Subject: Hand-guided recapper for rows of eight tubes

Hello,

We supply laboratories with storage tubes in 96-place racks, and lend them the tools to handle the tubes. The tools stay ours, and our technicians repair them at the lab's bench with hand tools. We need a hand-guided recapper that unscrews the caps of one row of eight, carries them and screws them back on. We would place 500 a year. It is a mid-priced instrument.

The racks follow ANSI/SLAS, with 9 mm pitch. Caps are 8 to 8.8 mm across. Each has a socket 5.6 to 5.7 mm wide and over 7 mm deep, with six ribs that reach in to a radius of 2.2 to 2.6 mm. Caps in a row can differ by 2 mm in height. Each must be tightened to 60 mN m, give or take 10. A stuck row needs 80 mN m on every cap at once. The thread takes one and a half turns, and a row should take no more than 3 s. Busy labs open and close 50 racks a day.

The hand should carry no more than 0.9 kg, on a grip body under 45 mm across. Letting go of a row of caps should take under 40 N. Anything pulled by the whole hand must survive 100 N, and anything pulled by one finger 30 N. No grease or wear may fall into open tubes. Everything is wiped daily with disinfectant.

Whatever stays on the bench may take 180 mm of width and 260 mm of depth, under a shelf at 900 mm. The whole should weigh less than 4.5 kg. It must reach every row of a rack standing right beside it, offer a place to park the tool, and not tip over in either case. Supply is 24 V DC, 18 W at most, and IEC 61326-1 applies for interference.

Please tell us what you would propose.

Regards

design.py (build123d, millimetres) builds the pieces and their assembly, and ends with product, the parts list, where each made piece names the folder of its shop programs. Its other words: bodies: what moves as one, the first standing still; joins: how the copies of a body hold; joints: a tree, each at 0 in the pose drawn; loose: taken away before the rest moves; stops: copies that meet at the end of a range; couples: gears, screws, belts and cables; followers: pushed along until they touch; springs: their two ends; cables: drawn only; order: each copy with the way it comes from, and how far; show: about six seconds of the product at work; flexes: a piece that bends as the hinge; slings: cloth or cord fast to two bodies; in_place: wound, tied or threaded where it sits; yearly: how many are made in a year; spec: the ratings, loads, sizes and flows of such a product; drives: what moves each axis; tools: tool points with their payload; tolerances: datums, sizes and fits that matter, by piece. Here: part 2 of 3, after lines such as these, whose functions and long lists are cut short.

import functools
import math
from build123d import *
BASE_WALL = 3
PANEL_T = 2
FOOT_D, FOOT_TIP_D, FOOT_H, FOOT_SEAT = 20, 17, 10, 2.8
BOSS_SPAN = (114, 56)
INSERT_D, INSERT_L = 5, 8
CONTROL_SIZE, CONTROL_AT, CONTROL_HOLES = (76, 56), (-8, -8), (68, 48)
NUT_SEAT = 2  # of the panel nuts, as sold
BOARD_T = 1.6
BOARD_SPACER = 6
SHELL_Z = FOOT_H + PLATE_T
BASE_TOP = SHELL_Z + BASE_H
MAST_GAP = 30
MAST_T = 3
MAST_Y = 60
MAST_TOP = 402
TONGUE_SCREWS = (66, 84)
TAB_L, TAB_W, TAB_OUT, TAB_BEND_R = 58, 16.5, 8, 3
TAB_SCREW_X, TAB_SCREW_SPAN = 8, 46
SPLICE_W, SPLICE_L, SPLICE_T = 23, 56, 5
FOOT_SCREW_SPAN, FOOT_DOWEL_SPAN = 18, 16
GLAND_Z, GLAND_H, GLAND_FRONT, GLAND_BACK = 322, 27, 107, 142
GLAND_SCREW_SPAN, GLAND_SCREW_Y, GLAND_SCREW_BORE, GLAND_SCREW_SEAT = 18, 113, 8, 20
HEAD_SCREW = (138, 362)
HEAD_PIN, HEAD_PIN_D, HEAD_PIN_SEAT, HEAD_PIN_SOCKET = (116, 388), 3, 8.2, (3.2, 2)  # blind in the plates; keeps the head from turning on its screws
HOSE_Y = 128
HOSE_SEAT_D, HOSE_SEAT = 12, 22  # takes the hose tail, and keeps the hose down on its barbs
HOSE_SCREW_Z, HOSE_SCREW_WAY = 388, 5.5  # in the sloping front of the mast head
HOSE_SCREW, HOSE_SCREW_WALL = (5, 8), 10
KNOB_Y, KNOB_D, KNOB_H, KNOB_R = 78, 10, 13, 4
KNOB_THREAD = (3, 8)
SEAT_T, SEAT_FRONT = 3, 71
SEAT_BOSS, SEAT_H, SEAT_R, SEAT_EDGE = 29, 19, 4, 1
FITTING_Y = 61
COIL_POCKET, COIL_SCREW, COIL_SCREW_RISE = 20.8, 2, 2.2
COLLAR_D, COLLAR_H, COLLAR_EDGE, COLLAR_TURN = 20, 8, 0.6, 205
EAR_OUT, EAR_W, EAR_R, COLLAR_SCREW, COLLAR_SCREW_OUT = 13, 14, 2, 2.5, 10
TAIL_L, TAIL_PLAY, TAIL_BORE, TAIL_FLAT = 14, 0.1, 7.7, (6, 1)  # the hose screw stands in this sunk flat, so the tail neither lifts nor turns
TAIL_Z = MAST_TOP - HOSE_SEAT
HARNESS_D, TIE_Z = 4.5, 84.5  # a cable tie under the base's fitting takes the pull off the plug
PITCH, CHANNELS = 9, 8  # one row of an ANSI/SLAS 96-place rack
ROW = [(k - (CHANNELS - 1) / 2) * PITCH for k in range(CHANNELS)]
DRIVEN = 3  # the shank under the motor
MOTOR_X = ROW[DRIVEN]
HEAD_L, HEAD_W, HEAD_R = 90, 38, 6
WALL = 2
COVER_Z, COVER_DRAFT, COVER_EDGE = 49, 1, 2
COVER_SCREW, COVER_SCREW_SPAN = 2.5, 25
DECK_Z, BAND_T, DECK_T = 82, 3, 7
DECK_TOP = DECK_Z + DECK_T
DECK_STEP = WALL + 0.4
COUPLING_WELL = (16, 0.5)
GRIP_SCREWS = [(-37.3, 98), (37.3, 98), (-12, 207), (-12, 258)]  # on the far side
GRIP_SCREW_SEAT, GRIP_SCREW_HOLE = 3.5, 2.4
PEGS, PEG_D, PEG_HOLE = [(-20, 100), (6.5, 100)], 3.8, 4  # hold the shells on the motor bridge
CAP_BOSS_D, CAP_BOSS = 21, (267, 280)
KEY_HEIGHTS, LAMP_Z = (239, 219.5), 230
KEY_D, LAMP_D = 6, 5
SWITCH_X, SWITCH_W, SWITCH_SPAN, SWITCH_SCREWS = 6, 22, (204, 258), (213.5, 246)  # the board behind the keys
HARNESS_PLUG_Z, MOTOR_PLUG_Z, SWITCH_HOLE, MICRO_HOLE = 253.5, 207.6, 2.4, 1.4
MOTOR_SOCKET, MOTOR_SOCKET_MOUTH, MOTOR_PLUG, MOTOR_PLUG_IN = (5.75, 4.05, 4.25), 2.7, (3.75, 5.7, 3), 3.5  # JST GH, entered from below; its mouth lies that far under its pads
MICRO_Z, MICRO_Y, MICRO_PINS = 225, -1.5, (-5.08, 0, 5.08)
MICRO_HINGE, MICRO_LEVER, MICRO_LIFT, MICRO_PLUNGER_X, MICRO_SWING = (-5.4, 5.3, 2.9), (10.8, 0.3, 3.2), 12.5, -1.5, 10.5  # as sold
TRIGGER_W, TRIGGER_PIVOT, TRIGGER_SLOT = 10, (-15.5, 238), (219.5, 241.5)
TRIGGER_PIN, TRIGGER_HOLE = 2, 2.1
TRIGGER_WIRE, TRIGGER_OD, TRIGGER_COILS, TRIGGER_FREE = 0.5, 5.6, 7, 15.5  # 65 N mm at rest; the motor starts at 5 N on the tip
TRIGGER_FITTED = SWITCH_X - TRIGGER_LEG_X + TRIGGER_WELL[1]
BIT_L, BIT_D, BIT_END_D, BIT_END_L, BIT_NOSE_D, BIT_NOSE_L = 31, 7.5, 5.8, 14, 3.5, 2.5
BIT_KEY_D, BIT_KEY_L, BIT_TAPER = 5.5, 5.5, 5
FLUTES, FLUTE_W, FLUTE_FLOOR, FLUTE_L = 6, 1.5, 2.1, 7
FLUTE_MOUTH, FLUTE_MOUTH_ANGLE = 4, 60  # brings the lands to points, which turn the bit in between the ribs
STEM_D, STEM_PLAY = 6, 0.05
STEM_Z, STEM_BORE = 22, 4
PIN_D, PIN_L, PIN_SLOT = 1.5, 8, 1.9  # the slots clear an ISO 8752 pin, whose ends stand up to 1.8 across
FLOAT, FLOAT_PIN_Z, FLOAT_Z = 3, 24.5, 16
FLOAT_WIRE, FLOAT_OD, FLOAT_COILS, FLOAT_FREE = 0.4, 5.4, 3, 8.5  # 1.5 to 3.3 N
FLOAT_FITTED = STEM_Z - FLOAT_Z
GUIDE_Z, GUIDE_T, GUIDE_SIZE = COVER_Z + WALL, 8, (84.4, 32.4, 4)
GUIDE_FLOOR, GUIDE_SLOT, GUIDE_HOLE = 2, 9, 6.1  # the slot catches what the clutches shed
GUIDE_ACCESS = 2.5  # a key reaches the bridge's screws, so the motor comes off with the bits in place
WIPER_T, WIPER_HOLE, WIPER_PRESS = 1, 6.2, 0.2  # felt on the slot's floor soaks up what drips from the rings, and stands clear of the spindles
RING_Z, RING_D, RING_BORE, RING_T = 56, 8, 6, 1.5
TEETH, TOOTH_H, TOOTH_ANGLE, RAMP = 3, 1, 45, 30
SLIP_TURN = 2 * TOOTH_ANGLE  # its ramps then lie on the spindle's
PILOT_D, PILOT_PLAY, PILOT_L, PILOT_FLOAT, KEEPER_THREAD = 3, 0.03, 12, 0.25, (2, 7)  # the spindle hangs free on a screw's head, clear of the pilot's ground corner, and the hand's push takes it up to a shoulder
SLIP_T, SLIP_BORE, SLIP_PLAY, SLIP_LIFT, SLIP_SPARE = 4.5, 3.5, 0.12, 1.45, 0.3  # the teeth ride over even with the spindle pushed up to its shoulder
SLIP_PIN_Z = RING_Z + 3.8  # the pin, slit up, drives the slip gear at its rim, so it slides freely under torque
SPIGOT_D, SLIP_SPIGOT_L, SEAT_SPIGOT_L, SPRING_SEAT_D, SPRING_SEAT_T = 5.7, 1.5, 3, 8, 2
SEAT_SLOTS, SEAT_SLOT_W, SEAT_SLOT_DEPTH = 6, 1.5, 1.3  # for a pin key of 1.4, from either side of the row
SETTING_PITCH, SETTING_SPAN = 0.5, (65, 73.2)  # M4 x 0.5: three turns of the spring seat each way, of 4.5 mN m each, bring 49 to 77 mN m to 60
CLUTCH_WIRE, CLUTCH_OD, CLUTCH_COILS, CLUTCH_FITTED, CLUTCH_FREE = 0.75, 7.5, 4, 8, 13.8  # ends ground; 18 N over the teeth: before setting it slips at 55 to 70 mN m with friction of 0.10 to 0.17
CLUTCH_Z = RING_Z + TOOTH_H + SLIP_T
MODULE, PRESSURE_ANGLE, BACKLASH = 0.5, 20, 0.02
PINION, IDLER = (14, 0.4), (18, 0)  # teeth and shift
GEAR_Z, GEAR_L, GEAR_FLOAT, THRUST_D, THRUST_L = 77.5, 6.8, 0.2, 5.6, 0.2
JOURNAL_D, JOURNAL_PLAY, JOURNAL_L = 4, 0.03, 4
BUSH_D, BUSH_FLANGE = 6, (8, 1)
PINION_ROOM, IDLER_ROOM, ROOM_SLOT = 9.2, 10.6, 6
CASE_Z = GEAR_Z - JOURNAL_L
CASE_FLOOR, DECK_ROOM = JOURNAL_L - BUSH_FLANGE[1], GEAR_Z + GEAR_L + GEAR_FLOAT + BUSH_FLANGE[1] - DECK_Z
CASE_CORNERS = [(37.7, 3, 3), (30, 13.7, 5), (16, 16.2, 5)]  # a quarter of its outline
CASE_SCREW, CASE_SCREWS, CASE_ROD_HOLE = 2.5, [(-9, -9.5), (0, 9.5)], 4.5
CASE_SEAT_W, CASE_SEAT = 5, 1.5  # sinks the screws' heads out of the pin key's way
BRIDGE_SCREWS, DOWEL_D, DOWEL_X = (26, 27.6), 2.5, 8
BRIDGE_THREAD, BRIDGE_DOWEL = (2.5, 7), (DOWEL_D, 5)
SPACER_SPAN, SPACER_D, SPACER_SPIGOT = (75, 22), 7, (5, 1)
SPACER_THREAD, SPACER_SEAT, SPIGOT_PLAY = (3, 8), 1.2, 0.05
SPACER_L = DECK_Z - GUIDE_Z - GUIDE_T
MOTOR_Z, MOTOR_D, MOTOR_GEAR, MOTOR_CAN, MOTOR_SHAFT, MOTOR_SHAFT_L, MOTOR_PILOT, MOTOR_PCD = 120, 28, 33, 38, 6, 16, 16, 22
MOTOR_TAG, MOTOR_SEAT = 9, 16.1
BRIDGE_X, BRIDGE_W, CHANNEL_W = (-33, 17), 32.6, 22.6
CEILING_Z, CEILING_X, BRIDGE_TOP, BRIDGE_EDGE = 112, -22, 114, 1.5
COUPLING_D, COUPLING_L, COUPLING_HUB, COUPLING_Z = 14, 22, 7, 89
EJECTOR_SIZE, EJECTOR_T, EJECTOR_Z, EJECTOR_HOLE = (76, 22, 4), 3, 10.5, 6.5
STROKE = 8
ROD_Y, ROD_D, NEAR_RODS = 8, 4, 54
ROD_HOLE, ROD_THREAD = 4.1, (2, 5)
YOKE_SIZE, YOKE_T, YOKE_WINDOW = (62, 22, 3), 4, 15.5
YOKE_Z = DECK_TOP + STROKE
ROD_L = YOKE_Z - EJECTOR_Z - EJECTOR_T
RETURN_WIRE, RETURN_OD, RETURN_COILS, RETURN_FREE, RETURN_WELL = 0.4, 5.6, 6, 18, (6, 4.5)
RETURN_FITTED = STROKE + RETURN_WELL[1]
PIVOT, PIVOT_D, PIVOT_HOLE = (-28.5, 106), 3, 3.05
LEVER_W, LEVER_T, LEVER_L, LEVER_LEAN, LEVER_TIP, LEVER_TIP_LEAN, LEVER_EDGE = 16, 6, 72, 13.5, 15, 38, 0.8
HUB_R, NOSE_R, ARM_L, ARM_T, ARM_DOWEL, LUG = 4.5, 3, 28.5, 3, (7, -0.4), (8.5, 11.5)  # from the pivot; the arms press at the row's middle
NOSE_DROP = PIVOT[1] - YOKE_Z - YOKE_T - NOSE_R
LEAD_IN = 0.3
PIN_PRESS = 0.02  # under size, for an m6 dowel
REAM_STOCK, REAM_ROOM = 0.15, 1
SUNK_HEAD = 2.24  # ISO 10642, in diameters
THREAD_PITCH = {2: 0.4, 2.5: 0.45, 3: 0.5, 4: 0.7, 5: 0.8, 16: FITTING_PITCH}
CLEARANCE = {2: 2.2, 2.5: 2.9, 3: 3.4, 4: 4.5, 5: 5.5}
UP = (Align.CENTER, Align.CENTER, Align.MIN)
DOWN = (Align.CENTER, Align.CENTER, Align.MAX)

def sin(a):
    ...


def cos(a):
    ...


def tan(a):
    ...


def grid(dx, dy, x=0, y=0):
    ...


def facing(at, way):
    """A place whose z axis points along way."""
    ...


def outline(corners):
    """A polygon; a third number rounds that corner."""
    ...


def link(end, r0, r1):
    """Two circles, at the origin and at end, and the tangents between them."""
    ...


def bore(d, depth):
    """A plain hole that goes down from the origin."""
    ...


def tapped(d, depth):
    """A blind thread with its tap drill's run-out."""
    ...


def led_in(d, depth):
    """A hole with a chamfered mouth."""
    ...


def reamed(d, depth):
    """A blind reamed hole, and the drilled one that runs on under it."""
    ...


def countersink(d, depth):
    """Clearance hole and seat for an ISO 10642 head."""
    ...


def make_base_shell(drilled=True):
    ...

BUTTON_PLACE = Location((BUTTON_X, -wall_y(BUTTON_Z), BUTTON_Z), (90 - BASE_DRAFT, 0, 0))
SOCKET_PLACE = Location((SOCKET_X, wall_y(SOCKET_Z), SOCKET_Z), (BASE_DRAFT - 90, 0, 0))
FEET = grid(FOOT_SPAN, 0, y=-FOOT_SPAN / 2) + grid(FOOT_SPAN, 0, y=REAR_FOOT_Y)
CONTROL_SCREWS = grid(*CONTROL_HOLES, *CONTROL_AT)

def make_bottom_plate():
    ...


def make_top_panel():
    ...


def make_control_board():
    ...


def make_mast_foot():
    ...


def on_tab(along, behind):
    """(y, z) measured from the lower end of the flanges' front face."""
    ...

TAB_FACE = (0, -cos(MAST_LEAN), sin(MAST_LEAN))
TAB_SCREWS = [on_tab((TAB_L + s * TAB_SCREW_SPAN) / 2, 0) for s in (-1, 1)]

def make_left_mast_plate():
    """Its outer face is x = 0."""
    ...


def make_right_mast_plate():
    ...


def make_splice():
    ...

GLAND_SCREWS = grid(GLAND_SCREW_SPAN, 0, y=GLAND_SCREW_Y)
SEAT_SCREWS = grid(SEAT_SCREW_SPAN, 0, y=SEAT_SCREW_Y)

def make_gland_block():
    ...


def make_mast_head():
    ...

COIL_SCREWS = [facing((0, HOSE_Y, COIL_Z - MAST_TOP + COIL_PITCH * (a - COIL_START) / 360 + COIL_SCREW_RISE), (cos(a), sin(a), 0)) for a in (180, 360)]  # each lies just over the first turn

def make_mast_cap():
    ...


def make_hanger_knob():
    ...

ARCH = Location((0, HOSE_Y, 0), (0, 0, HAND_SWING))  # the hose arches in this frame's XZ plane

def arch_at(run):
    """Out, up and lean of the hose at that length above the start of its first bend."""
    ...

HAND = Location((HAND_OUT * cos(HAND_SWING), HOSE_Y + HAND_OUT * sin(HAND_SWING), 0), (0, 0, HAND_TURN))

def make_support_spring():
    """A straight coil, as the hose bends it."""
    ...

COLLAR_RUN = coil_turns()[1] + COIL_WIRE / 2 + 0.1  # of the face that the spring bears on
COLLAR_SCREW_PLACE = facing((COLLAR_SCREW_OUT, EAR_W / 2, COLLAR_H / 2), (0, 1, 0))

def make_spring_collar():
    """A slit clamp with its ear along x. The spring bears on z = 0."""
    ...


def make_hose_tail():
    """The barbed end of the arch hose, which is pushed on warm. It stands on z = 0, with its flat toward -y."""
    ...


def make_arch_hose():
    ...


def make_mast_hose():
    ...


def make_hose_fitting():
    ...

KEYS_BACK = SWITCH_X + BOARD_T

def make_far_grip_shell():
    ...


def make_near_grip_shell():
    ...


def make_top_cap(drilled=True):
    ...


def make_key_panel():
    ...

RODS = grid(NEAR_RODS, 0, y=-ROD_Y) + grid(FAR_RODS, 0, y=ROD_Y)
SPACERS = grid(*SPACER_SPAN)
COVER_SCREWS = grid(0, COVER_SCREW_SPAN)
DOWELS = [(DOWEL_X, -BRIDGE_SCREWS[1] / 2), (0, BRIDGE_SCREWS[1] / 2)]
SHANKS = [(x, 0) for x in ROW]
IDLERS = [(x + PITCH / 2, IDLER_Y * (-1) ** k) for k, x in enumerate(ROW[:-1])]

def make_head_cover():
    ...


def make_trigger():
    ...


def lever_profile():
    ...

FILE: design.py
def make_eject_lever():
    with BuildPart() as lever:
        with BuildSketch():
            add(lever_profile())
        extrude(amount=LEVER_W / 2, both=True)
        chamfer(lever.edges().group_by(Axis.Z)[0] + lever.edges().group_by(Axis.Z)[-1], LEVER_EDGE)
        for at, d in (((0, 0), PIVOT_HOLE), (ARM_DOWEL, PIVOT_D - PIN_PRESS)):
            with Locations((*at, LEVER_W / 2)):
                add(led_in(d, LEVER_W), mode=Mode.SUBTRACT)
    return lever.part


def make_lever_arm():
    with BuildPart() as arm:
        with BuildSketch():
            add(link((ARM_L, -NOSE_DROP), HUB_R, NOSE_R))
            add(outline([(LUG[0], 0), (LUG[1], 0), (LUG[1], CEILING_Z - PIVOT[1], 0.5), (LUG[0], CEILING_Z - PIVOT[1], 0.5)]))  # stops under the bridge
        extrude(amount=ARM_T)
        Hole(PIVOT_HOLE / 2)
        with Locations(ARM_DOWEL):
            Hole((PIVOT_D - PIN_PRESS) / 2)
    return arm.part


# ---------------------------------------------------------------- handpiece: frame and drive
def gear_room():
    """The outline of the pocket that the gears run in, half in the deck and half in the gear case."""
    with BuildSketch() as room:
        SlotCenterToCenter(ROW[-1] - ROW[0], ROOM_SLOT)
        for places, d in ((SHANKS, PINION_ROOM), (IDLERS, IDLER_ROOM)):
            with Locations(*places):
                Circle(d / 2)
    return room.sketch


def make_deck():
    """Its edge is the grey band of the head."""
    with BuildPart() as deck:
        with BuildSketch():
            RectangleRounded(HEAD_L, HEAD_W, HEAD_R)
        extrude(amount=BAND_T)
        with BuildSketch():
            RectangleRounded(HEAD_L - 2 * DECK_STEP, HEAD_W - 2 * DECK_STEP, HEAD_R - WALL)
        extrude(amount=DECK_T)
        extrude(gear_room(), amount=DECK_ROOM, mode=Mode.SUBTRACT)
        with Locations(*[facing((x, y, DECK_ROOM), (0, 0, -1)) for x, y in SHANKS + IDLERS]):
            add(led_in(BUSH_D, DECK_T), mode=Mode.SUBTRACT)
        with Locations(*CASE_SCREWS):
            Hole(CASE_SCREW / 2)
        with Locations(*[facing((x, y, 0), (0, 0, -1)) for x, y in SPACERS]):
            Hole(CLEARANCE[3] / 2)
            add(led_in(SPACER_SPIGOT[0], SPACER_SEAT), mode=Mode.SUBTRACT)
        with Locations((MOTOR_X, 0, DECK_T)):
            add(bore(*COUPLING_WELL), mode=Mode.SUBTRACT)
        with Locations(*[(x, y, DECK_T) for x, y in RODS]):
            add(led_in(*RETURN_WELL), mode=Mode.SUBTRACT)
        with Locations(*grid(*BRIDGE_SCREWS)):
            Hole(CLEARANCE[2.5] / 2)
        with Locations(*[(x, y, DECK_T) for x, y in DOWELS]):
            add(led_in(DOWEL_D - PIN_PRESS, DECK_T), mode=Mode.SUBTRACT)
        with Locations(*[facing((x, y, 0), (0, 0, -1)) for x, y in RODS]):
            add(led_in(ROD_HOLE, DECK_T), mode=Mode.SUBTRACT)
    return deck.part


def make_guide_plate():
    with BuildPart() as plate:
        with BuildSketch():
            RectangleRounded(*GUIDE_SIZE)
        extrude(amount=GUIDE_T)
        with BuildSketch(Plane.XY.offset(GUIDE_FLOOR)):
            SlotCenterToCenter(ROW[-1] - ROW[0], GUIDE_SLOT)
        extrude(amount=GUIDE_T, mode=Mode.SUBTRACT)
        with Locations(*COVER_SCREWS):
            Hole(COVER_SCREW / 2)
        with Locations(*grid(*BRIDGE_SCREWS)):
            Hole(GUIDE_ACCESS / 2)
        with Locations(*[facing((x, y, 0), (0, 0, -1)) for x, y in SPACERS]):
            add(countersink(3, GUIDE_T), mode=Mode.SUBTRACT)
        for places, top, d, depth in ((SHANKS, GUIDE_FLOOR, GUIDE_HOLE, GUIDE_FLOOR), (RODS, GUIDE_T, ROD_HOLE, GUIDE_T), (SPACERS, GUIDE_T, SPACER_SPIGOT[0], SPACER_SEAT)):
            with Locations(*[(x, y, top) for x, y in places]):
                add(led_in(d, depth), mode=Mode.SUBTRACT)
    return plate.part


def make_wiper():
    with BuildPart() as wiper:
        with BuildSketch():
            SlotCenterToCenter(ROW[-1] - ROW[0], GUIDE_SLOT + WIPER_PRESS)
            with Locations(*SHANKS):
                Circle(WIPER_HOLE / 2, mode=Mode.SUBTRACT)
        extrude(amount=WIPER_T)
    return wiper.part


def make_spacer():
    d, long = SPACER_SPIGOT
    with BuildPart() as spacer:
        with Locations((0, 0, -long)):
            Cylinder((d - SPIGOT_PLAY) / 2, SPACER_L + 2 * long, align=UP)
        chamfer(spacer.edges().filter_by(GeomType.CIRCLE), LEAD_IN)
        Cylinder(SPACER_D / 2, SPACER_L, align=UP)
        with Locations((0, 0, SPACER_L + long), facing((0, 0, -long), (0, 0, -1))):
            add(tapped(*SPACER_THREAD), mode=Mode.SUBTRACT)
    return spacer.part


CASE_H = DECK_Z - CASE_Z


def make_gear_case():
    right = [(x, -y, r) for x, y, r in CASE_CORNERS[::-1]] + CASE_CORNERS
    with BuildPart() as case:
        with BuildSketch():
            add(outline(right + [(-x, -y, r) for x, y, r in right]))
        extrude(amount=CASE_H)
        with BuildSketch(Plane.XY.offset(CASE_FLOOR)):
            add(gear_room())
        extrude(amount=CASE_H, mode=Mode.SUBTRACT)
        for places, top, d in ((SHANKS + IDLERS, CASE_FLOOR, BUSH_D), (DOWELS, CASE_H, DOWEL_D)):
            with Locations(*[(x, y, top) for x, y in places]):
                add(led_in(d, top), mode=Mode.SUBTRACT)
        for places, d in ((grid(*BRIDGE_SCREWS) + CASE_SCREWS, CLEARANCE[CASE_SCREW]), (RODS, CASE_ROD_HOLE)):
            with Locations(*places):
                Hole(d / 2)
        with BuildSketch():
            with Locations(*CASE_SCREWS):
                Circle(CASE_SEAT_W / 2)
            with Locations(*grid(BRIDGE_SCREWS[0], BRIDGE_SCREWS[1] + CASE_SEAT_W)):  # these seats run out through the edge
                SlotCenterToCenter(CASE_SEAT_W, CASE_SEAT_W, rotation=90)
        extrude(amount=CASE_SEAT, mode=Mode.SUBTRACT)
    return case.part


MOTOR_SCREWS = grid(MOTOR_PCD * cos(45), MOTOR_PCD * cos(45), x=MOTOR_X)


def make_motor_bridge():
    """It stands on z = 0, the deck's top."""
    ceiling, top = CEILING_Z - DECK_TOP, BRIDGE_TOP - DECK_TOP
    with BuildPart() as bridge:
        with Locations((sum(BRIDGE_X) / 2, 0)):
            Box(BRIDGE_X[1] - BRIDGE_X[0], BRIDGE_W, top, align=UP)
        chamfer(bridge.edges().filter_by(Axis.X).group_by(Axis.Z)[-1], BRIDGE_EDGE)
        Box(2 * HEAD_L, CHANNEL_W, ceiling, align=UP, mode=Mode.SUBTRACT)
        with Locations((CEILING_X, 0, ceiling - 1)):  # the lever stands here
            Box(HEAD_L, HEAD_W, top, align=(Align.MAX, Align.CENTER, Align.MIN), mode=Mode.SUBTRACT)
        with Locations((MOTOR_X, 0, top)):
            Cylinder(MOTOR_D / 2, MOTOR_Z - BRIDGE_TOP, align=UP)
        with Locations((MOTOR_X, 0, MOTOR_Z - DECK_TOP)):
            add(led_in(MOTOR_SEAT, MOTOR_Z - CEILING_Z), mode=Mode.SUBTRACT)
        with Locations(*MOTOR_SCREWS):
            Hole(CLEARANCE[3] / 2)
        with Locations(*[facing((x, y, 0), (0, 0, -1)) for x, y in grid(*BRIDGE_SCREWS)]):
            add(tapped(*BRIDGE_THREAD), mode=Mode.SUBTRACT)
        with Locations(*[facing((x, y, 0), (0, 0, -1)) for x, y in DOWELS]):
            add(reamed(*BRIDGE_DOWEL), mode=Mode.SUBTRACT)
        for places, d in (([PIVOT], PIVOT_D - PIN_PRESS), (PEGS, PEG_HOLE)):
            with Locations(*[facing((x, 0, z - DECK_TOP), (0, 1, 0)) for x, z in places]):
                Hole(d / 2)
    return bridge.part


def tip_d(teeth, shift):
    return MODULE * (teeth + 2 + 2 * shift)


def gear_section(teeth, shift):
    """Involute teeth, the first on the x axis."""
    base, root, tip = MODULE * teeth / 2 * cos(PRESSURE_ANGLE), tip_d(teeth, shift) / 2 - 2.25 * MODULE, tip_d(teeth, shift) / 2

    def involute(r):
        return math.degrees(math.sqrt((r / base) ** 2 - 1) - math.acos(base / r))

    def point(r, a):
        return r * cos(a), r * sin(a)
    half = math.degrees((math.pi / 2 + 2 * shift * tan(PRESSURE_ANGLE) - BACKLASH / MODULE) / teeth) + involute(MODULE * teeth / 2)
    radii = [base + (tip - base) * (k / 4) ** 1.5 for k in range(5)]
    with BuildSketch() as section:
        with BuildLine():
            for at in (360 * k / teeth for k in range(teeth)):
                for side in (-1, 1):
                    Line(point(root, at + side * half), point(base, at + side * half))
                    Spline(*[point(r, at + side * (half - involute(r))) for r in radii])
                CenterArc((0, 0), tip, at - half + involute(tip), 2 * (half - involute(tip)))
                CenterArc((0, 0), root, at + half, 360 / teeth - 2 * half)
        make_face()
    return section.sketch


def gear_shaft(gear, below, above):
    """A gear between two thrust shoulders, the lower on z = 0, with journals of those lengths."""
    with BuildPart() as shaft:
        with Locations((0, 0, -below)):
            Cylinder((JOURNAL_D - JOURNAL_PLAY) / 2, below + GEAR_L + above, align=UP)
        chamfer(shaft.edges().filter_by(GeomType.CIRCLE), LEAD_IN - 0.05)
        Cylinder(THRUST_D / 2, GEAR_L, align=UP)
        with BuildSketch(Plane.XY.offset(THRUST_L)):
            add(gear_section(*gear))
        extrude(amount=GEAR_L - 2 * THRUST_L)
    return shaft.part


def make_idler():
    return gear_shaft(IDLER, JOURNAL_L, JOURNAL_L)


SHANK_STEPS = [(SLIP_BORE - SLIP_PLAY, GEAR_Z - RING_Z - PILOT_FLOAT), (PILOT_D - PILOT_PLAY, GEAR_Z - RING_Z + PILOT_L)]  # the slip gear's seat and the spindle's pilot, and where each ends under the gear
THREAD_END = GEAR_Z - SETTING_SPAN[0]
DRIVE_JOURNAL_L, HUB_PIN_Z = COUPLING_Z + COUPLING_HUB - GEAR_Z - GEAR_L, COUPLING_Z + COUPLING_HUB / 2


def make_shank(journal=JOURNAL_L):
    """The shoulder under its pinion is z = 0."""
    with BuildPart() as shank:
        for d, long in SHANK_STEPS:
            Cylinder(d / 2, long, align=DOWN)
        chamfer(shank.edges().group_by(Axis.Z)[0], LEAD_IN / 2)
        add(gear_shaft(PINION, THREAD_END, journal))
        with Locations(facing((0, 0, -SHANK_STEPS[-1][1]), (0, 0, -1))):
            add(tapped(*KEEPER_THREAD), mode=Mode.SUBTRACT)
        with Locations(facing((0, 0, SLIP_PIN_Z - GEAR_Z), (0, 1, 0))):
            Hole(PIN_D / 2)
    return shank.part


def make_drive_shank():
    with BuildPart() as shank:
        add(make_shank(DRIVE_JOURNAL_L))
        with Locations(facing((0, 0, HUB_PIN_Z - GEAR_Z), (0, 1, 0))):
            Hole(PIN_D / 2)
    return shank.part


def make_spring_seat():
    """The nut that sets a channel's torque; wicking threadlocker then keeps it. The spring bears on z = 0."""
    with BuildPart() as seat:
        Cylinder(SPIGOT_D / 2, SEAT_SPIGOT_L, align=DOWN)
        chamfer(seat.edges().group_by(Axis.Z)[0], LEAD_IN)
        Cylinder(SPRING_SEAT_D / 2, SPRING_SEAT_T, align=UP)
        Hole(JOURNAL_D / 2)
        with BuildSketch(Plane.XY.offset(SPRING_SEAT_T)):
            with PolarLocations(SPRING_SEAT_D / 2, SEAT_SLOTS):
                Rectangle(SPRING_SEAT_D - JOURNAL_D + 1, SEAT_SLOT_W)
        extrude(amount=-SEAT_SLOT_DEPTH, mode=Mode.SUBTRACT)
    return seat.part


def pin_slot(z0, z1):
    """A slot through the axis, along y, in which a cross pin's centre runs from z0 to z1."""
    with BuildPart() as slot:
        with BuildSketch(Plane.XZ):
            with Locations((0, (z0 + z1) / 2)):
                RectangleRounded(PIN_SLOT, z1 - z0 + PIN_D, PIN_D / 2)
        extrude(amount=PIN_L, both=True)
    return slot.part


def ratchet_tooth():
    """It stands on z = 0, with its upright flank on the x axis and its ramp anticlockwise from there."""
    with BuildPart() as tooth:
        with BuildSketch():
            Circle(RING_D / 2)
            Circle(RING_BORE / 2, mode=Mode.SUBTRACT)
            Rectangle(RING_D, RING_D, align=Align.MIN, mode=Mode.INTERSECT)
        extrude(amount=TOOTH_H)
        split(bisect_by=Plane((0, 0, TOOTH_H / 2), z_dir=(-sin(TOOTH_ANGLE) * sin(RAMP), cos(TOOTH_ANGLE) * sin(RAMP), cos(RAMP))), keep=Keep.BOTTOM)
    return tooth.part


SLIP_SLOT = (RING_Z + TOOTH_H - SLIP_PIN_Z - SLIP_SPARE, RING_Z + TOOTH_H - SLIP_PIN_Z + SLIP_LIFT)


def make_slip_gear():
    """Teeth up, the floor between them on z = 0."""
    with BuildPart() as gear:
        Cylinder(SPIGOT_D / 2, SLIP_T + SLIP_SPIGOT_L, align=DOWN)
        chamfer(gear.edges().group_by(Axis.Z)[0], LEAD_IN)
        Cylinder(RING_D / 2, SLIP_T, align=DOWN)
        Hole(SLIP_BORE / 2)
        add(pin_slot(*SLIP_SLOT), rotation=(0, 0, SLIP_TURN), mode=Mode.SUBTRACT)
        with PolarLocations(0, TEETH):
            add(ratchet_tooth())
    return gear.part


STEM_L = RING_Z - STEM_Z
STEM_SLOT = (FLOAT_PIN_Z - RING_Z, FLOAT_PIN_Z + FLOAT - RING_Z)


def make_spindle():
    """The floor between the teeth of its notched ring is z = 0."""
    with BuildPart() as spindle:
        Cylinder((STEM_D - STEM_PLAY) / 2, STEM_L, align=DOWN)
        chamfer(spindle.edges().group_by(Axis.Z)[0], LEAD_IN)
        Cylinder(RING_D / 2, RING_T, align=DOWN)
        with Locations(facing((0, 0, -STEM_L), (0, 0, -1))):
            CounterBoreHole(PILOT_D / 2, STEM_BORE / 2, STEM_L - PILOT_L)
        add(pin_slot(*STEM_SLOT), mode=Mode.SUBTRACT)
        with PolarLocations(0, TEETH):
            add(ratchet_tooth())
    return spindle.part


BIT_PROFILE = [(BIT_NOSE_D / 2, 0), (BIT_KEY_D / 2, BIT_NOSE_L), (BIT_KEY_D / 2, BIT_KEY_L), (BIT_END_D / 2, BIT_KEY_L + (BIT_END_D - BIT_KEY_D) / 2 / tan(BIT_TAPER)),
               (BIT_END_D / 2, BIT_END_L), (BIT_D / 2, BIT_END_L + 1), (BIT_D / 2, BIT_L - LEAD_IN), (BIT_D / 2 - LEAD_IN, BIT_L)]
BIT_BORE = (STEM_D, BIT_L - FLOAT_Z - REAM_ROOM)


def make_bit():
    with BuildPart() as flute:
        with BuildSketch():
            with Locations((FLUTE_W, 0)):
                SlotCenterToCenter(2 * FLUTE_W, FLUTE_W)
        extrude(amount=FLUTE_L)
        Cone(FLUTE_MOUTH * tan(FLUTE_MOUTH_ANGLE / 2), 0, FLUTE_MOUTH, align=UP)
    with BuildPart() as bit:
        with BuildSketch(Plane.XZ):
            add(outline([(0, 0), *BIT_PROFILE, (0, BIT_L)]))
        revolve(axis=Axis.Z)
        with PolarLocations(FLUTE_FLOOR + FLUTE_W / 2, FLUTES):
            add(flute.part, mode=Mode.SUBTRACT)
        with Locations((0, 0, BIT_L)):
            add(reamed(*BIT_BORE), mode=Mode.SUBTRACT)
        with Locations(facing((0, 0, FLOAT_PIN_Z), (0, 1, 0))):
            Hole(PIN_D / 2)
    return bit.part


def coil_tube(outer, wire, length):
    with BuildPart() as spring:
        Cylinder(outer / 2, length, align=UP)
        Hole(outer / 2 - wire)
    return spring.part


def make_clutch_spring():
    return coil_tube(CLUTCH_OD, CLUTCH_WIRE, CLUTCH_FITTED)


def make_return_spring():
    return coil_tube(RETURN_OD, RETURN_WIRE, RETURN_FITTED)


def make_float_spring():
    return coil_tube(FLOAT_OD, FLOAT_WIRE, FLOAT_FITTED)


def make_trigger_spring():
    return coil_tube(TRIGGER_OD, TRIGGER_WIRE, TRIGGER_FITTED)


def make_ejector_plate():
    with BuildPart() as plate:
        with BuildSketch():
            RectangleRounded(*EJECTOR_SIZE)
            with Locations(*SHANKS):
                Circle(EJECTOR_HOLE / 2, mode=Mode.SUBTRACT)
        extrude(amount=EJECTOR_T)
        with Locations(*[facing((x, y, 0), (0, 0, -1)) for x, y in RODS]):
            add(countersink(2, EJECTOR_T), mode=Mode.SUBTRACT)
    return plate.part


def make_extension_plate():
    with BuildPart() as plate:
        with BuildSketch():
            RectangleRounded(*YOKE_SIZE)
            with Locations((MOTOR_X, 0)):
                Circle(YOKE_WINDOW / 2, mode=Mode.SUBTRACT)
        extrude(amount=YOKE_T)
        with Locations(*[(x, y, YOKE_T) for x, y in RODS]):
            add(countersink(2, YOKE_T), mode=Mode.SUBTRACT)
    return plate.part


def make_ejector_rod():
    with BuildPart() as rod:
        Cylinder(ROD_D / 2, ROD_L, align=UP)
        chamfer(rod.edges().filter_by(GeomType.CIRCLE), LEAD_IN)
        with Locations((0, 0, ROD_L), facing((0, 0, 0), (0, 0, -1))):
            add(tapped(*ROD_THREAD), mode=Mode.SUBTRACT)
    return rod.part


LAMP_PINS = [(s * 1.27, LAMP_Z) for s in (-1, 1)]
MICRO_HOLES = [(MICRO_Y + y, MICRO_Z) for y in MICRO_PINS]
SWITCH_MID = sum(SWITCH_SPAN) / 2


def make_switch_board():
    """Its x is the handpiece's y, and its y the height."""
    with BuildPart() as board:
        with BuildSketch():
            Rectangle(SWITCH_W, SWITCH_SPAN[1] - SWITCH_SPAN[0])
            for places, d in (([(0, z) for z in SWITCH_SCREWS], SWITCH_HOLE), (LAMP_PINS, 0.9), (MICRO_HOLES, MICRO_HOLE)):
                with Locations(*[(y, z - SWITCH_MID) for y, z in places]):
                    Circle(d / 2, mode=Mode.SUBTRACT)
        extrude(amount=BOARD_T)
    return board.part


# ---------------------------------------------------------------- bought parts
def screw_shank(d, length, tip=0.12):
    with BuildPart() as shank:
        Cylinder(d / 2, length, align=DOWN)
        chamfer(shank.edges().group_by(Axis.Z)[0], tip * d)
    return shank.part


def hex_socket(d, top, size=0.8):
    with BuildPart() as socket:
        with BuildSketch(Plane.XY.offset(top)):
            RegularPolygon(size * d / 2, 6, major_radius=False)
        extrude(amount=-0.4 * d)
    return socket.part


def make_cap_screw(d, length):
    with BuildPart() as screw:
        Cylinder({2: 3.8, 2.5: 4.5, 3: 5.5, 4: 7, 5: 8.5}[d] / 2, d, align=UP)
        chamfer(screw.edges().group_by(Axis.Z)[-1], 0.08 * d)
        add(screw_shank(d, length))
        add(hex_socket(d, d), mode=Mode.SUBTRACT)
    return screw.part


def make_button_screw(d, length):
    r, h = 0.95 * d, 0.55 * d
    with BuildPart() as screw:
        with BuildSketch(Plane.XZ):
            with BuildLine():
                Polyline((0.4 * r, h), (0, h), (0, 0), (r, 0), (r, 0.15 * h))
                RadiusArc((0.4 * r, h), (r, 0.15 * h), 1.1 * r)
            make_face()
        revolve(axis=Axis.Z)
        add(screw_shank(d, length))
        add(hex_socket(d, h, 0.62), mode=Mode.SUBTRACT)
    return screw.part


def make_sunk_screw(d, length):
    with BuildPart() as screw:
        Cone(d / 2, SUNK_HEAD * d / 2, (SUNK_HEAD - 1) * d / 2, align=DOWN)
        add(screw_shank(d, length))
        add(hex_socket(d, 0, 0.62), mode=Mode.SUBTRACT)
    return screw.part


def make_set_screw(d, length):
    with BuildPart() as screw:
        add(screw_shank(d, length))
        add(hex_socket(d, 0, 0.5), mode=Mode.SUBTRACT)
    return screw.part


def make_tapping_screw(length, d=2.2):
    with BuildPart() as screw:
        Cylinder(2.1, 1.8, align=UP)
        fillet(screw.edges().group_by(Axis.Z)[-1], 0.8)
        Cylinder(d / 2, length - 0.8 * d, align=DOWN)
        with Locations((0, 0, -length)):
            Cone(0.2, d / 2, 0.8 * d, align=UP)
        with Locations(Location((0, 0, 1.8)), Location((0, 0, 1.8), (0, 0, 90))):
            Box(2.2, 0.5, 1, align=DOWN, mode=Mode.SUBTRACT)
    return screw.part


def make_dowel(d, length):
    with BuildPart() as pin:
        Cylinder(d / 2, length, align=UP)
        chamfer(pin.edges().filter_by(GeomType.CIRCLE), 0.1 * d)
    return pin.part


def make_spring_pin(length, wall=0.3):
    """It lies along y, about its middle, with its slit up."""
    with BuildPart() as pin:
        Cylinder(PIN_D / 2, length, rotation=(90, 0, 0))
        chamfer(pin.edges().filter_by(GeomType.CIRCLE), 0.15)
        Cylinder(PIN_D / 2 - wall, length, rotation=(90, 0, 0), mode=Mode.SUBTRACT)
        Box(0.18, length, PIN_D, align=UP, mode=Mode.SUBTRACT)
    return pin.part


def make_bush():
    """Its thrust face is z = 0."""
    with BuildPart() as bush:
        Cylinder(BUSH_D / 2, JOURNAL_L, align=DOWN)
        chamfer(bush.edges().group_by(Axis.Z)[0], LEAD_IN)
        Cylinder(BUSH_FLANGE[0] / 2, BUSH_FLANGE[1], align=DOWN)
        Hole(JOURNAL_D / 2)
    return bush.part


def make_sleeve(outer, inner, length, align=UP):
    with BuildPart() as sleeve:
        Cylinder(outer / 2, length, align=align)
        Hole(inner / 2)
    return sleeve.part


def make_rubber_foot():
    with BuildPart() as foot:
        Cone(FOOT_TIP_D / 2, FOOT_D / 2, FOOT_H, align=DOWN)
        fillet(foot.edges().group_by(Axis.Z)[0], 1.1)
        with Locations(facing((0, 0, -FOOT_H), (0, 0, -1))):
            CounterBoreHole(2.15, 4.5, FOOT_H - FOOT_SEAT)
        with Locations((0, 0, -FOOT_SEAT)):
            Cylinder(5.3, 1, align=UP, mode=Mode.SUBTRACT)  # room of the moulded-in washer
    return foot.part


def make_foot_washer():
    with BuildPart() as washer:
        with Locations((0, 0, -FOOT_SEAT)):
            add(make_sleeve(10.6, 4.3, 1))
    return washer.part


def make_power_button_body():
    with BuildPart() as body:
        Cylinder(12.5, 2.2, align=UP)
        chamfer(body.edges().group_by(Axis.Z)[-1], 0.8)
        Cylinder(11, 16, align=DOWN)
        Cylinder(10, 30, align=DOWN)
        with Locations(*[(x, y, -30) for x, y in ((-5.5, 0), (0, 0), (5.5, 0), (0, -5.5), (0, 5.5))]):
            Box(0.5, 2.8, 7, align=DOWN)
        with Locations((0, 0, 2.2)):
            add(bore(19.4, 0.25), mode=Mode.SUBTRACT)  # light ring
            add(bore(17.2, 5.6), mode=Mode.SUBTRACT)
    return body.part


def make_power_button():
    with BuildPart() as button:
        with Locations((0, 0, -0.3)):
            Cylinder(8.5, 2.8, align=UP)
        fillet(button.edges().group_by(Axis.Z)[-1], 0.25)
    return button.part


def make_panel_nut(thread, flats, height, turn):
    with BuildPart() as nut:
        with BuildSketch(Plane.XY.offset(-NUT_SEAT)):
            RegularPolygon(flats / 2, 6, major_radius=False, rotation=turn)
            Circle(thread / 2, mode=Mode.SUBTRACT)
        extrude(amount=-height)
    return nut.part

def make_dc_socket():
    with BuildPart() as socket:
        Cylinder(6, 14, align=DOWN)
        Box(12, 11, 28, mode=Mode.INTERSECT)
        Cylinder(6.9, 2, align=UP)
        chamfer(socket.edges().group_by(Axis.Z)[-1], 0.5)
        with Locations((0, 0, 2)):
            add(bore(6.3, 10), mode=Mode.SUBTRACT)
    return socket.part


def make_dc_socket_contacts():
    with BuildPart() as contacts:
        with Locations((0, 0, -8)):
            Cylinder(2.45 / 2, 9, align=UP)
        fillet(contacts.edges().group_by(Axis.Z)[-1], 0.7)
        for y in (-4, 0, 4):
            with Locations((0, y, -14)):
                Box(2.2, 0.4, 4.5, align=DOWN)
            with Locations(facing((0, y, -16.9), (0, 1, 0))):
                Hole(0.6, 1)
    return contacts.part


def make_dc_plug():
    with BuildPart() as plug:
        Cylinder(5, 22, align=UP)
        fillet(plug.edges().filter_by(GeomType.CIRCLE), 1)
        with Locations((0, 0, 22)):
            Cone(3.5, 2.6, 12, align=UP)
        add(make_sleeve(5.5, 2.45, 9.5, DOWN))
    return plug.part


def make_gearbox():
    with BuildPart() as box:
        Cylinder(MOTOR_D / 2, MOTOR_GEAR, align=DOWN)
        chamfer(box.edges().filter_by(GeomType.CIRCLE), 0.4)
        with PolarLocations(MOTOR_PCD / 2, 4, 45):
            Hole(1.5, 5)
        Cylinder(MOTOR_PILOT / 2, 2, align=UP)
        Hole(MOTOR_SHAFT / 2 + 0.1, 5)
    return box.part


def make_motor():
    with BuildPart() as motor:
        with Locations((0, 0, -MOTOR_GEAR)):
            Cylinder(MOTOR_D / 2 - 0.15, MOTOR_CAN, align=DOWN)
        fillet(motor.edges().group_by(Axis.Z)[0], 0.8)
        with Locations((0, 0, -MOTOR_GEAR - MOTOR_CAN)):
            Cylinder(4.5, 2, align=DOWN)  # rear bearing
            with Locations(*grid(0, 2 * MOTOR_TAG)):
                Box(2.5, 0.5, 6, align=DOWN)
    return motor.part


def make_motor_shaft():
    with BuildPart() as shaft:
        with Locations((0, 0, -5)):
            Cylinder(MOTOR_SHAFT / 2, MOTOR_SHAFT_L + 5, align=UP)
        chamfer(shaft.edges().group_by(Axis.Z)[-1], 0.4)
        with Locations((MOTOR_SHAFT / 2 - 0.5, 0, MOTOR_SHAFT_L)):
            Box(MOTOR_SHAFT, MOTOR_SHAFT, 12, align=(Align.MIN, Align.CENTER, Align.MAX), mode=Mode.SUBTRACT)
    return shaft.part


def coupling_jaws(count, start, height):
    with BuildPart() as jaws:
        with BuildSketch():
            with PolarLocations(0, count, start):
                Polygon((0, 0), (COUPLING_D, -COUPLING_D * tan(22.5)), (COUPLING_D, COUPLING_D * tan(22.5)), align=None)
            Circle(COUPLING_D / 2, mode=Mode.INTERSECT)
            Circle(3.6, mode=Mode.SUBTRACT)
        extrude(amount=height)
    return jaws.part


def coupling_hub(d, start):
    with BuildPart() as hub:
        add(make_sleeve(COUPLING_D, d, COUPLING_HUB))
        with Locations((0, 0, COUPLING_HUB)):
            add(coupling_jaws(2, start, COUPLING_L - 2 * COUPLING_HUB - 0.5))
    return hub.part


def make_motor_hub():
    with BuildPart() as hub:
        add(coupling_hub(MOTOR_SHAFT, 90))
        with Locations(facing((0, 0, COUPLING_HUB / 2), (-1, 0, 0))):
            add(bore(3, COUPLING_D), mode=Mode.SUBTRACT)
    return hub.part


def make_shank_hub():
    with BuildPart() as hub:
        add(coupling_hub(JOURNAL_D, 0))
        with Locations(facing((0, 0, COUPLING_HUB / 2), (0, 1, 0))):
            Hole(PIN_D / 2)
    return hub.part


def make_coupling_spider():
    with BuildPart() as spider:
        add(make_sleeve(7.2, 3.5, COUPLING_L - 2 * COUPLING_HUB))
        add(coupling_jaws(4, 45, COUPLING_L - 2 * COUPLING_HUB))
    return spider.part


def make_cable_tie():
    r = HARNESS_D / 2
    with BuildPart() as tie:
        with Locations((-r - 0.5, -r - 1.8)):
            Box(5, 3.6, 4.7)
        fillet(tie.edges().filter_by(Axis.Y), 1)
        with BuildSketch():
            for out, mode in ((r + 1, Mode.ADD), (r, Mode.SUBTRACT)):
                Circle(out, mode=mode)
                Rectangle(out, out, align=Align.MAX, mode=mode)
        extrude(amount=1.25, both=True)
    return tie.part


def make_key_switch():
    with BuildPart() as body:
        Box(6, 6, 3.5, align=UP)
        with Locations(*grid(0, 4.5)):
            Box(9, 0.7, 0.3, align=UP)
        with Locations((0, 0, 3.5)):
            add(bore(3.7, 1.3), mode=Mode.SUBTRACT)
    return body.part


def make_key():
    with BuildPart() as key:
        with Locations((0, 0, 2.7)):
            Cylinder(1.75, 2, align=UP)
        with Locations((0, 0, 4.5)):
            Cylinder(KEY_D / 2, 5, align=UP)
        fillet(key.edges().group_by(Axis.Z)[-1], 0.8)
    return key.part


def make_lamp():
    with BuildPart() as lamp:
        Cylinder(LAMP_D / 2, 8.6, align=UP)
        fillet(lamp.edges().group_by(Axis.Z)[-1], 2.4)
        Cylinder(2.9, 1, align=UP)
        with Locations(*grid(2.54, 0)):
            Box(0.5, 0.5, 4, align=DOWN)
    return lamp.part


def make_microswitch():
    with BuildPart() as case:
        with Locations((0, 1.75)):
            Box(12.8, 6.5, 5.8, align=UP)
        chamfer(case.edges().filter_by(Axis.Z), 0.4)
        with Locations(*grid(6.5, 0)):
            Hole(1)
        with Locations((MICRO_PLUNGER_X, 3.6, MICRO_HINGE[2])):
            Box(2.5, 2.8, 1.7, mode=Mode.SUBTRACT)  # the plunger's guide
        with Locations(MICRO_HINGE):
            Cylinder(0.65, MICRO_LEVER[2] + 0.2, mode=Mode.SUBTRACT)
    return case.part


def make_microswitch_terminals():
    with BuildPart() as terminals:
        with Locations(*[(x, -3.25, 2.9) for x in MICRO_PINS]):
            Box(0.5, 3.5, 1.2)
    return terminals.part


def make_microswitch_lever():
    """With the plunger that follows it."""
    x, y, z = MICRO_HINGE
    with BuildPart() as lever:
        with Locations(Location(MICRO_HINGE, (0, 0, MICRO_LIFT))):
            Cylinder(0.6, MICRO_LEVER[2])
            Box(*MICRO_LEVER, align=(Align.MIN, Align.CENTER, Align.CENTER))
        with Locations(facing((MICRO_PLUNGER_X, y + (MICRO_PLUNGER_X - x) * tan(MICRO_LIFT) - 0.1, z), (0, 1, 0))):
            Cylinder(0.8, 2, align=DOWN)
    return lever.part


def make_motor_plug():
    """Its socket lies on z = 0, and the mouth of this is y = 0."""
    with BuildPart() as plug:
        with Locations((0, MOTOR_PLUG_IN, 0.5)):
            Box(*MOTOR_PLUG, align=(Align.CENTER, Align.MAX, Align.MIN))
            with Locations((0, 0, MOTOR_PLUG[2])):
                Box(1.5, MOTOR_PLUG[1], 0.4, align=(Align.CENTER, Align.MAX, Align.MIN))  # latch, which keys it
        with BuildSketch(Plane.YZ):  # its barb stands in a window of the socket
            add(outline([(1.2, MOTOR_PLUG[2] + 0.9), (2.4, MOTOR_PLUG[2] + 0.9), (1.2, MOTOR_SOCKET[2])]))
        extrude(amount=0.75, both=True)
    return plug.part


def make_motor_socket():
    with BuildPart() as socket:
        Box(*MOTOR_SOCKET, align=(Align.CENTER, Align.MIN, Align.MIN))
        add(make_motor_plug(), mode=Mode.SUBTRACT)
        with Locations((0, 1.2, MOTOR_PLUG[2])):
            Box(1.5, 1.4, 1, align=(Align.CENTER, Align.MIN, Align.MIN), mode=Mode.SUBTRACT)
    return socket.part


# ---------------------------------------------------------------- places
BELOW = Rot(180, 0, 0)
SHELL = Pos(0, 0, SHELL_Z)
BUTTON, SOCKET = SHELL * BUTTON_PLACE, SHELL * SOCKET_PLACE
CONTROL_Z = SHELL_Z + BOARD_SPACER
MAST_X = MAST_GAP / 2 + MAST_T
COLLAR = ARCH * Location((arch_at(COLLAR_RUN)[0], 0, arch_at(COLLAR_RUN)[1]), (0, arch_at(COLLAR_RUN)[2], 0)) * Rot(0, 0, COLLAR_TURN)


def gear_places():
    """Shanks and idlers by turns along the row, each turned into mesh with the one before."""
    train = sorted([(at, PINION[0]) for at in SHANKS] + [(at, IDLER[0]) for at in IDLERS])
    turns = [0]
    for ((x0, y0), before), ((x, y), teeth) in zip(train, train[1:]):
        way, step = math.degrees(math.atan2(y - y0, x - x0)), 360 / teeth
        turns.append(math.remainder(way + 180 + (way - turns[-1]) * before / teeth + step / 2, step))
    return [HAND * Location((*at, 0), (0, 0, turn)) for (at, _), turn in zip(train, turns)]


GEARS = gear_places()
COLUMNS = GEARS[::2]
DRIVE = COLUMNS[DRIVEN]
MOTOR = HAND * Pos(MOTOR_X, 0, MOTOR_Z) * BELOW
LEVER = HAND * Location((PIVOT[0], 0, PIVOT[1]), (90, 0, 0))
TRIGGER = HAND * Location((TRIGGER_PIVOT[0], 0, TRIGGER_PIVOT[1]), (90, 0, 0))


def on_board(z, back=False):
    """A place on the switch board's front or back."""
    return HAND * Plane((SWITCH_X if back else KEYS_BACK, 0, z), x_dir=(0, 1, 0), z_dir=(-1 if back else 1, 0, 0)).location


MICRO = on_board(MICRO_Z, True) * Location((MICRO_Y, 2.9, 1.5), (90, 0, 0))
MOTOR_MOUTH = on_board(MOTOR_PLUG_Z - MOTOR_SOCKET_MOUTH, True) * Rot(0, 0, 180)

if __name__ == "__main__":
    insert, foot, foot_washer, board_spacer = make_sleeve(INSERT_D, 4, INSERT_L, DOWN), make_rubber_foot(), make_foot_washer(), make_sleeve(6, 3.2, BOARD_SPACER)
    fitting, spacer, rod, arm, key_switch, key = make_hose_fitting(), make_spacer(), make_ejector_rod(), make_lever_arm(), make_key_switch(), make_key()
    shank, idler, bush, spring_seat, slip_gear, spindle, bit = make_shank(), make_idler(), make_bush(), make_spring_seat(), make_slip_gear(), make_spindle(), make_bit()
    clutch_spring, float_spring, return_spring, spring_pin = make_clutch_spring(), make_float_spring(), make_return_spring(), make_spring_pin(PIN_L)
    cap_screw, button_screw, sunk_screw, set_screw, tapping_screw, dowel = map(functools.cache, (make_cap_screw, make_button_screw, make_sunk_screw, make_set_screw, make_tapping_screw, make_dowel))
    assembly = Compound(children=[
        Pos(0, 0, FOOT_H) * make_bottom_plate(),  # Bottom plate-1
        *[Pos(x, y, FOOT_H) * foot for x, y in FEET],  # Rubber foot
        *[Pos(x, y, FOOT_H) * foot_washer for x, y in FEET],  # Foot washer
        *[Pos(x, y, FOOT_H - FOOT_SEAT) * BELOW * cap_screw(4, 10) for x, y in FEET],  # Foot screw
        SHELL * make_base_shell(),  # Base shell-1
        *[Pos(x, y, SHELL_Z) * BELOW * insert for x, y in grid(*BOSS_SPAN)],  # Insert
        *[Pos(x, y, FOOT_H) * BELOW * button_screw(4, 16) for x, y in grid(*BOSS_SPAN)],  # Shell screw
        Pos(0, 0, BASE_TOP - PANEL_T) * make_top_panel(),  # Top panel-1
        BUTTON * make_power_button_body(),  # Power switch-1
        BUTTON * make_power_button(),  # Power button-1
        BUTTON * Pos(0, 0, NUT_SEAT - BASE_WALL) * make_panel_nut(22.08, 25, 3, 0),  # Power switch nut-1
        SOCKET * make_dc_socket(),  # Supply socket-1
        SOCKET * make_dc_socket_contacts(),  # Supply socket contacts-1
        SOCKET * Pos(0, 0, NUT_SEAT - BASE_WALL) * make_panel_nut(12.04, 14, 4.3, 30),  # Supply socket nut-1
        SOCKET * Pos(0, 0, 2) * make_dc_plug(),  # Supply plug-1
        *[Pos(x, y, SHELL_Z) * board_spacer for x, y in CONTROL_SCREWS],  # Board spacer
        Pos(*CONTROL_AT, CONTROL_Z) * make_control_board(),  # Control board-1
        *[Pos(x, y, CONTROL_Z + BOARD_T) * cap_screw(3, 14) for x, y in CONTROL_SCREWS],  # Board screw
        Pos(0, MAST_Y, SHELL_Z) * make_mast_foot(),  # Mast foot-1
        *[Pos(x, y, SHELL_Z - 9) * dowel(4, 16) for x, y in grid(0, FOOT_DOWEL_SPAN, y=MAST_Y)],  # Mast dowel
        *[Pos(x, y, FOOT_H) * BELOW * cap_screw(5, 20) for x, y in grid(FOOT_SCREW_SPAN, 0, y=MAST_Y)],  # Mast foot screw
        Pos(-MAST_X, 0, 0) * make_left_mast_plate(),  # Left mast plate-1
        Pos(MAST_X, 0, 0) * make_right_mast_plate(),  # Right mast plate-1
        *[facing((s * MAST_X, MAST_Y, z), (s, 0, 0)) * button_screw(4, 10) for s in (-1, 1) for z in TONGUE_SCREWS],  # Tongue screw
        Plane((0, *on_tab(TAB_L / 2, MAST_T + SPLICE_T)), x_dir=(1, 0, 0), z_dir=TAB_FACE).location * make_splice(),  # Splice-1
        *[facing((s * TAB_SCREW_X, *at), TAB_FACE) * button_screw(3, 8) for s in (-1, 1) for at in TAB_SCREWS],  # Splice screw
        Pos(0, 0, GLAND_Z) * make_gland_block(),  # Gland block-1
        *[Pos(x, y, GLAND_Z + GLAND_SCREW_SEAT) * BELOW * cap_screw(4, 16) for x, y in GLAND_SCREWS],  # Gland block screw
        Pos(0, 0, 0) * make_mast_head(),  # Mast head-1
        *[facing((s * (MAST_GAP / 2 - HEAD_PIN_SEAT), *HEAD_PIN), (s, 0, 0)) * dowel(HEAD_PIN_D, 10) for s in (-1, 1)],  # Mast head pin
        *[facing((s * MAST_X, *HEAD_SCREW), (s, 0, 0)) * button_screw(4, 12) for s in (-1, 1)],  # Mast head screw
        Pos(0, HOSE_Y, TAIL_Z) * make_hose_tail(),  # Hose tail-1
        facing((0, HOSE_Y - (HOSE_SEAT_D - TAIL_PLAY) / 2 + TAIL_FLAT[1] - HOSE_SCREW[1], HOSE_SCREW_Z), (0, -1, 0)) * set_screw(*HOSE_SCREW),  # Hose screw-1
        Pos(0, 0, MAST_TOP) * make_mast_cap(),  # Mast cap-1
        *[Pos(x, y, MAST_TOP + SEAT_T) * sunk_screw(3, 10) for x, y in SEAT_SCREWS],  # Mast cap screw
        Pos(0, KNOB_Y, MAST_TOP + SEAT_T) * make_hanger_knob(),  # Hanger knob-1
        Pos(0, KNOB_Y, MAST_TOP) * BELOW * sunk_screw(KNOB_THREAD[0], 10),  # Knob screw-1
        ARCH * make_support_spring(),  # Support spring-1
        *[Pos(0, 0, MAST_TOP) * place * Pos(0, 0, SEAT_BOSS / 2) * cap_screw(COIL_SCREW, 8) for place in COIL_SCREWS],  # Spring screw
        COLLAR * make_spring_collar(),  # Spring collar-1
        COLLAR * COLLAR_SCREW_PLACE * cap_screw(COLLAR_SCREW, EAR_W),  # Collar screw-1
        *[place * fitting for place in (Pos(0, FITTING_Y, BASE_TOP), Pos(0, HOSE_Y, GLAND_Z) * BELOW, HAND * Pos(0, 0, CAP_BOSS[1]))],  # Hose fitting
        Pos(0, 0, 0) * make_mast_hose(),  # Mast hose-1
        ARCH * make_arch_hose(),  # Arch hose-1
        Location((0, FITTING_Y, TIE_Z), (0, 0, 220)) * make_cable_tie(),  # Cable tie-1
        HAND * make_near_grip_shell(),  # Near grip shell-1
        HAND * make_far_grip_shell(),  # Far grip shell-1
        *[HAND * facing((x, GRIP_SCREW_SEAT, z), (0, 1, 0)) * tapping_screw(9.5) for x, z in GRIP_SCREWS],  # Grip screw
        HAND * make_top_cap(),  # Top cap-1
        HAND * make_key_panel(),  # Key panel-1
        on_board(SWITCH_MID) * Pos(0, 0, -BOARD_T) * make_switch_board(),  # Switch board-1
        *[on_board(z, True) * tapping_screw(6.5) for z in SWITCH_SCREWS],  # Switch board screw
        *[on_board(z) * key_switch for z in KEY_HEIGHTS],  # Key switch
        *[on_board(z) * key for z in KEY_HEIGHTS],  # Key
        on_board(LAMP_Z) * make_lamp(),  # Lamp-1
        MICRO * make_microswitch(),  # Trigger switch-1
        MICRO * make_microswitch_terminals(),  # Trigger switch terminals-1
        MICRO * make_microswitch_lever(),  # Trigger switch lever-1
        MOTOR_MOUTH * make_motor_socket(),  # Motor socket-1
        MOTOR_MOUTH * make_motor_plug(),  # Motor plug-1
        TRIGGER * make_trigger(),  # Trigger-1
        TRIGGER * Pos(0, 0, -8) * dowel(TRIGGER_PIN, 16),  # Trigger pin-1
        on_board(SWITCH_SCREWS[0], True) * make_trigger_spring(),  # Trigger spring-1
        HAND * Pos(0, 0, COVER_Z) * make_head_cover(),  # Head cover-1
        *[HAND * Pos(x, y, COVER_Z) * BELOW * button_screw(COVER_SCREW, 8) for x, y in COVER_SCREWS],  # Head cover screw
        HAND * Pos(0, 0, DECK_Z) * make_deck(),  # Deck-1
        *[HAND * Pos(x, y, DECK_Z - 3) * dowel(DOWEL_D, 14) for x, y in DOWELS],  # Deck dowel
        HAND * Pos(0, 0, CASE_Z) * make_gear_case(),  # Gear case-1
        *[HAND * Pos(x, y, CASE_Z + CASE_SEAT) * BELOW * button_screw(CASE_SCREW, 12) for x, y in CASE_SCREWS],  # Gear case screw
        *[HAND * Pos(x, y, CASE_Z + CASE_SEAT) * BELOW * button_screw(2.5, 20) for x, y in grid(*BRIDGE_SCREWS)],  # Bridge screw
        *[HAND * Pos(x, y, GUIDE_Z + GUIDE_T) * spacer for x, y in SPACERS],  # Spacer
        *[HAND * Pos(x, y, DECK_TOP) * button_screw(3, 12) for x, y in SPACERS],  # Deck screw
        HAND * Pos(0, 0, GUIDE_Z) * make_guide_plate(),  # Guide plate-1
        *[HAND * Pos(x, y, GUIDE_Z) * BELOW * sunk_screw(3, 12) for x, y in SPACERS],  # Guide plate screw
        HAND * Pos(0, 0, GUIDE_Z + GUIDE_FLOOR) * make_wiper(),  # Wiper-1
        HAND * Pos(0, 0, DECK_TOP) * make_motor_bridge(),  # Motor bridge-1
        MOTOR * make_gearbox(),  # Gearbox-1
        MOTOR * make_motor(),  # Motor-1
        DRIVE * Pos(0, 0, MOTOR_Z) * BELOW * make_motor_shaft(),  # Motor shaft-1
        *[HAND * Pos(x, y, CEILING_Z) * BELOW * button_screw(3, 12) for x, y in MOTOR_SCREWS],  # Motor screw
        DRIVE * Pos(0, 0, COUPLING_Z + COUPLING_L) * BELOW * make_motor_hub(),  # Motor hub-1
        DRIVE * facing((MOTOR_SHAFT / 2 - 0.5 + 4, 0, COUPLING_Z + COUPLING_L - COUPLING_HUB / 2), (1, 0, 0)) * set_screw(3, 4),  # Motor hub screw-1
        DRIVE * Pos(0, 0, COUPLING_Z + COUPLING_HUB) * make_coupling_spider(),  # Coupling spider-1
        DRIVE * Pos(0, 0, COUPLING_Z) * make_shank_hub(),  # Shank hub-1
        DRIVE * Pos(0, 0, HUB_PIN_Z) * make_spring_pin(12),  # Hub pin-1
        *[place * level * bush for level in (Pos(0, 0, GEAR_Z + GEAR_L + GEAR_FLOAT) * BELOW, Pos(0, 0, GEAR_Z)) for place in GEARS],  # Bush
        DRIVE * Pos(0, 0, GEAR_Z) * make_drive_shank(),  # Drive shank-1
        *[place * Pos(0, 0, GEAR_Z) * shank for place in COLUMNS if place is not DRIVE],  # Shank
        *[place * Pos(0, 0, GEAR_Z) * idler for place in GEARS[1::2]],  # Idler
        *[place * Pos(0, 0, CLUTCH_Z + CLUTCH_FITTED) * spring_seat for place in COLUMNS],  # Spring seat
        *[place * Pos(0, 0, CLUTCH_Z) * clutch_spring for place in COLUMNS],  # Clutch spring
        *[place * Location((0, 0, RING_Z + TOOTH_H), (0, 0, SLIP_TURN)) * BELOW * slip_gear for place in COLUMNS],  # Slip gear
        *[place * Pos(0, 0, SLIP_PIN_Z) * spring_pin for place in COLUMNS],  # Clutch pin
        *[place * Pos(0, 0, RING_Z) * spindle for place in COLUMNS],  # Spindle
        *[place * Pos(0, 0, RING_Z - PILOT_L) * BELOW * cap_screw(KEEPER_THREAD[0], 6) for place in COLUMNS],  # Spindle screw
        *[place * Pos(0, 0, FLOAT_Z) * float_spring for place in COLUMNS],  # Float spring
        *[place * bit for place in COLUMNS],  # Bit
        *[place * Pos(0, 0, FLOAT_PIN_Z) * spring_pin for place in COLUMNS],  # Bit pin
        HAND * Pos(0, 0, EJECTOR_Z) * make_ejector_plate(),  # Ejector plate-1
        *[HAND * Pos(x, y, EJECTOR_Z + EJECTOR_T) * rod for x, y in RODS],  # Ejector rod
        HAND * Pos(0, 0, YOKE_Z) * make_extension_plate(),  # Extension plate-1
        *[HAND * Pos(x, y, YOKE_Z + YOKE_T) * sunk_screw(2, 8) for x, y in RODS],  # Extension plate screw
        *[HAND * Pos(x, y, EJECTOR_Z) * BELOW * sunk_screw(2, 6) for x, y in RODS],  # Ejector plate screw
        *[HAND * Pos(x, y, YOKE_Z - RETURN_FITTED) * return_spring for x, y in RODS],  # Return spring
        LEVER * make_eject_lever(),  # Eject lever-1
        *[LEVER * Pos(0, 0, z) * arm for z in (LEVER_W / 2, -LEVER_W / 2 - ARM_T)],  # Lever arm
        LEVER * Pos(*ARM_DOWEL, -11) * dowel(PIVOT_D, 22),  # Arm dowel-1
        LEVER * Pos(0, 0, -16) * dowel(PIVOT_D, 32),  # Lever pivot-1
    ])


def made(name, material, finish, **more):
    return {name: {"folder": name.lower().replace(" ", "_"), "material": material, "finish": finish, **more}}


def bought(name, what, finish="stainless steel", **more):
    return {name: {"bought": what, "finish": finish, **more}}


def thread(male, d, start, end, pitch=None):
    return {"male": male, "d": d, "pitch": pitch or THREAD_PITCH.get(d, 1), "from": list(start), "to": list(end)}


def copies(name, count, first=1):
    return [f"{name}-{k}" for k in range(first, first + count)]


def at(place, *point):
    return [round(v, 3) for v in (place * Pos(*point)).position]


def along(place, *way):
    return [round(v, 5) for v in (place * Pos(*way)).position - place.position]


def put(names, way, travel, place=Pos()):
    return {"put": [names] if isinstance(names, str) else names, "from": along(place, *way), "travel": travel}


def hand(names, way, travel):
    return put(names, way, travel, HAND)


def way_of(body, place, *stations):
    """Points of a cable, each with its direction."""
    return [[body, at(place, *point), along(place, *Vector(way).normalized())] for point, way in stations]


def way_along(body, place, line, parts):
    return way_of(body, place, *[(tuple(line @ t), tuple(line % t)) for t in parts])


ABOVE, UNDER, PLUS_X, MINUS_X, PLUS_Y, MINUS_Y = (0, 0, 1), (0, 0, -1), (1, 0, 0), (-1, 0, 0), (0, 1, 0), (0, -1, 0)
NUMBERS = range(1, CHANNELS + 1)
SHANK_NAMES = copies("Shank", CHANNELS - 1)
SHANK_NAMES.insert(DRIVEN, "Drive shank-1")
MAIN = f"shank {DRIVEN + 1}"
LEVER_SWING = math.degrees(math.asin((NOSE_DROP + STROKE) / math.hypot(ARM_L, NOSE_DROP)) - math.atan2(NOSE_DROP, ARM_L))
TRAIN = [(f"idler {k // 2 + 1}", f"Idler-{k // 2 + 1}", IDLER[0]) if k % 2 else (f"shank {k // 2 + 1}", SHANK_NAMES[k // 2], PINION[0]) for k in range(len(GEARS))]  # joint, copy and teeth
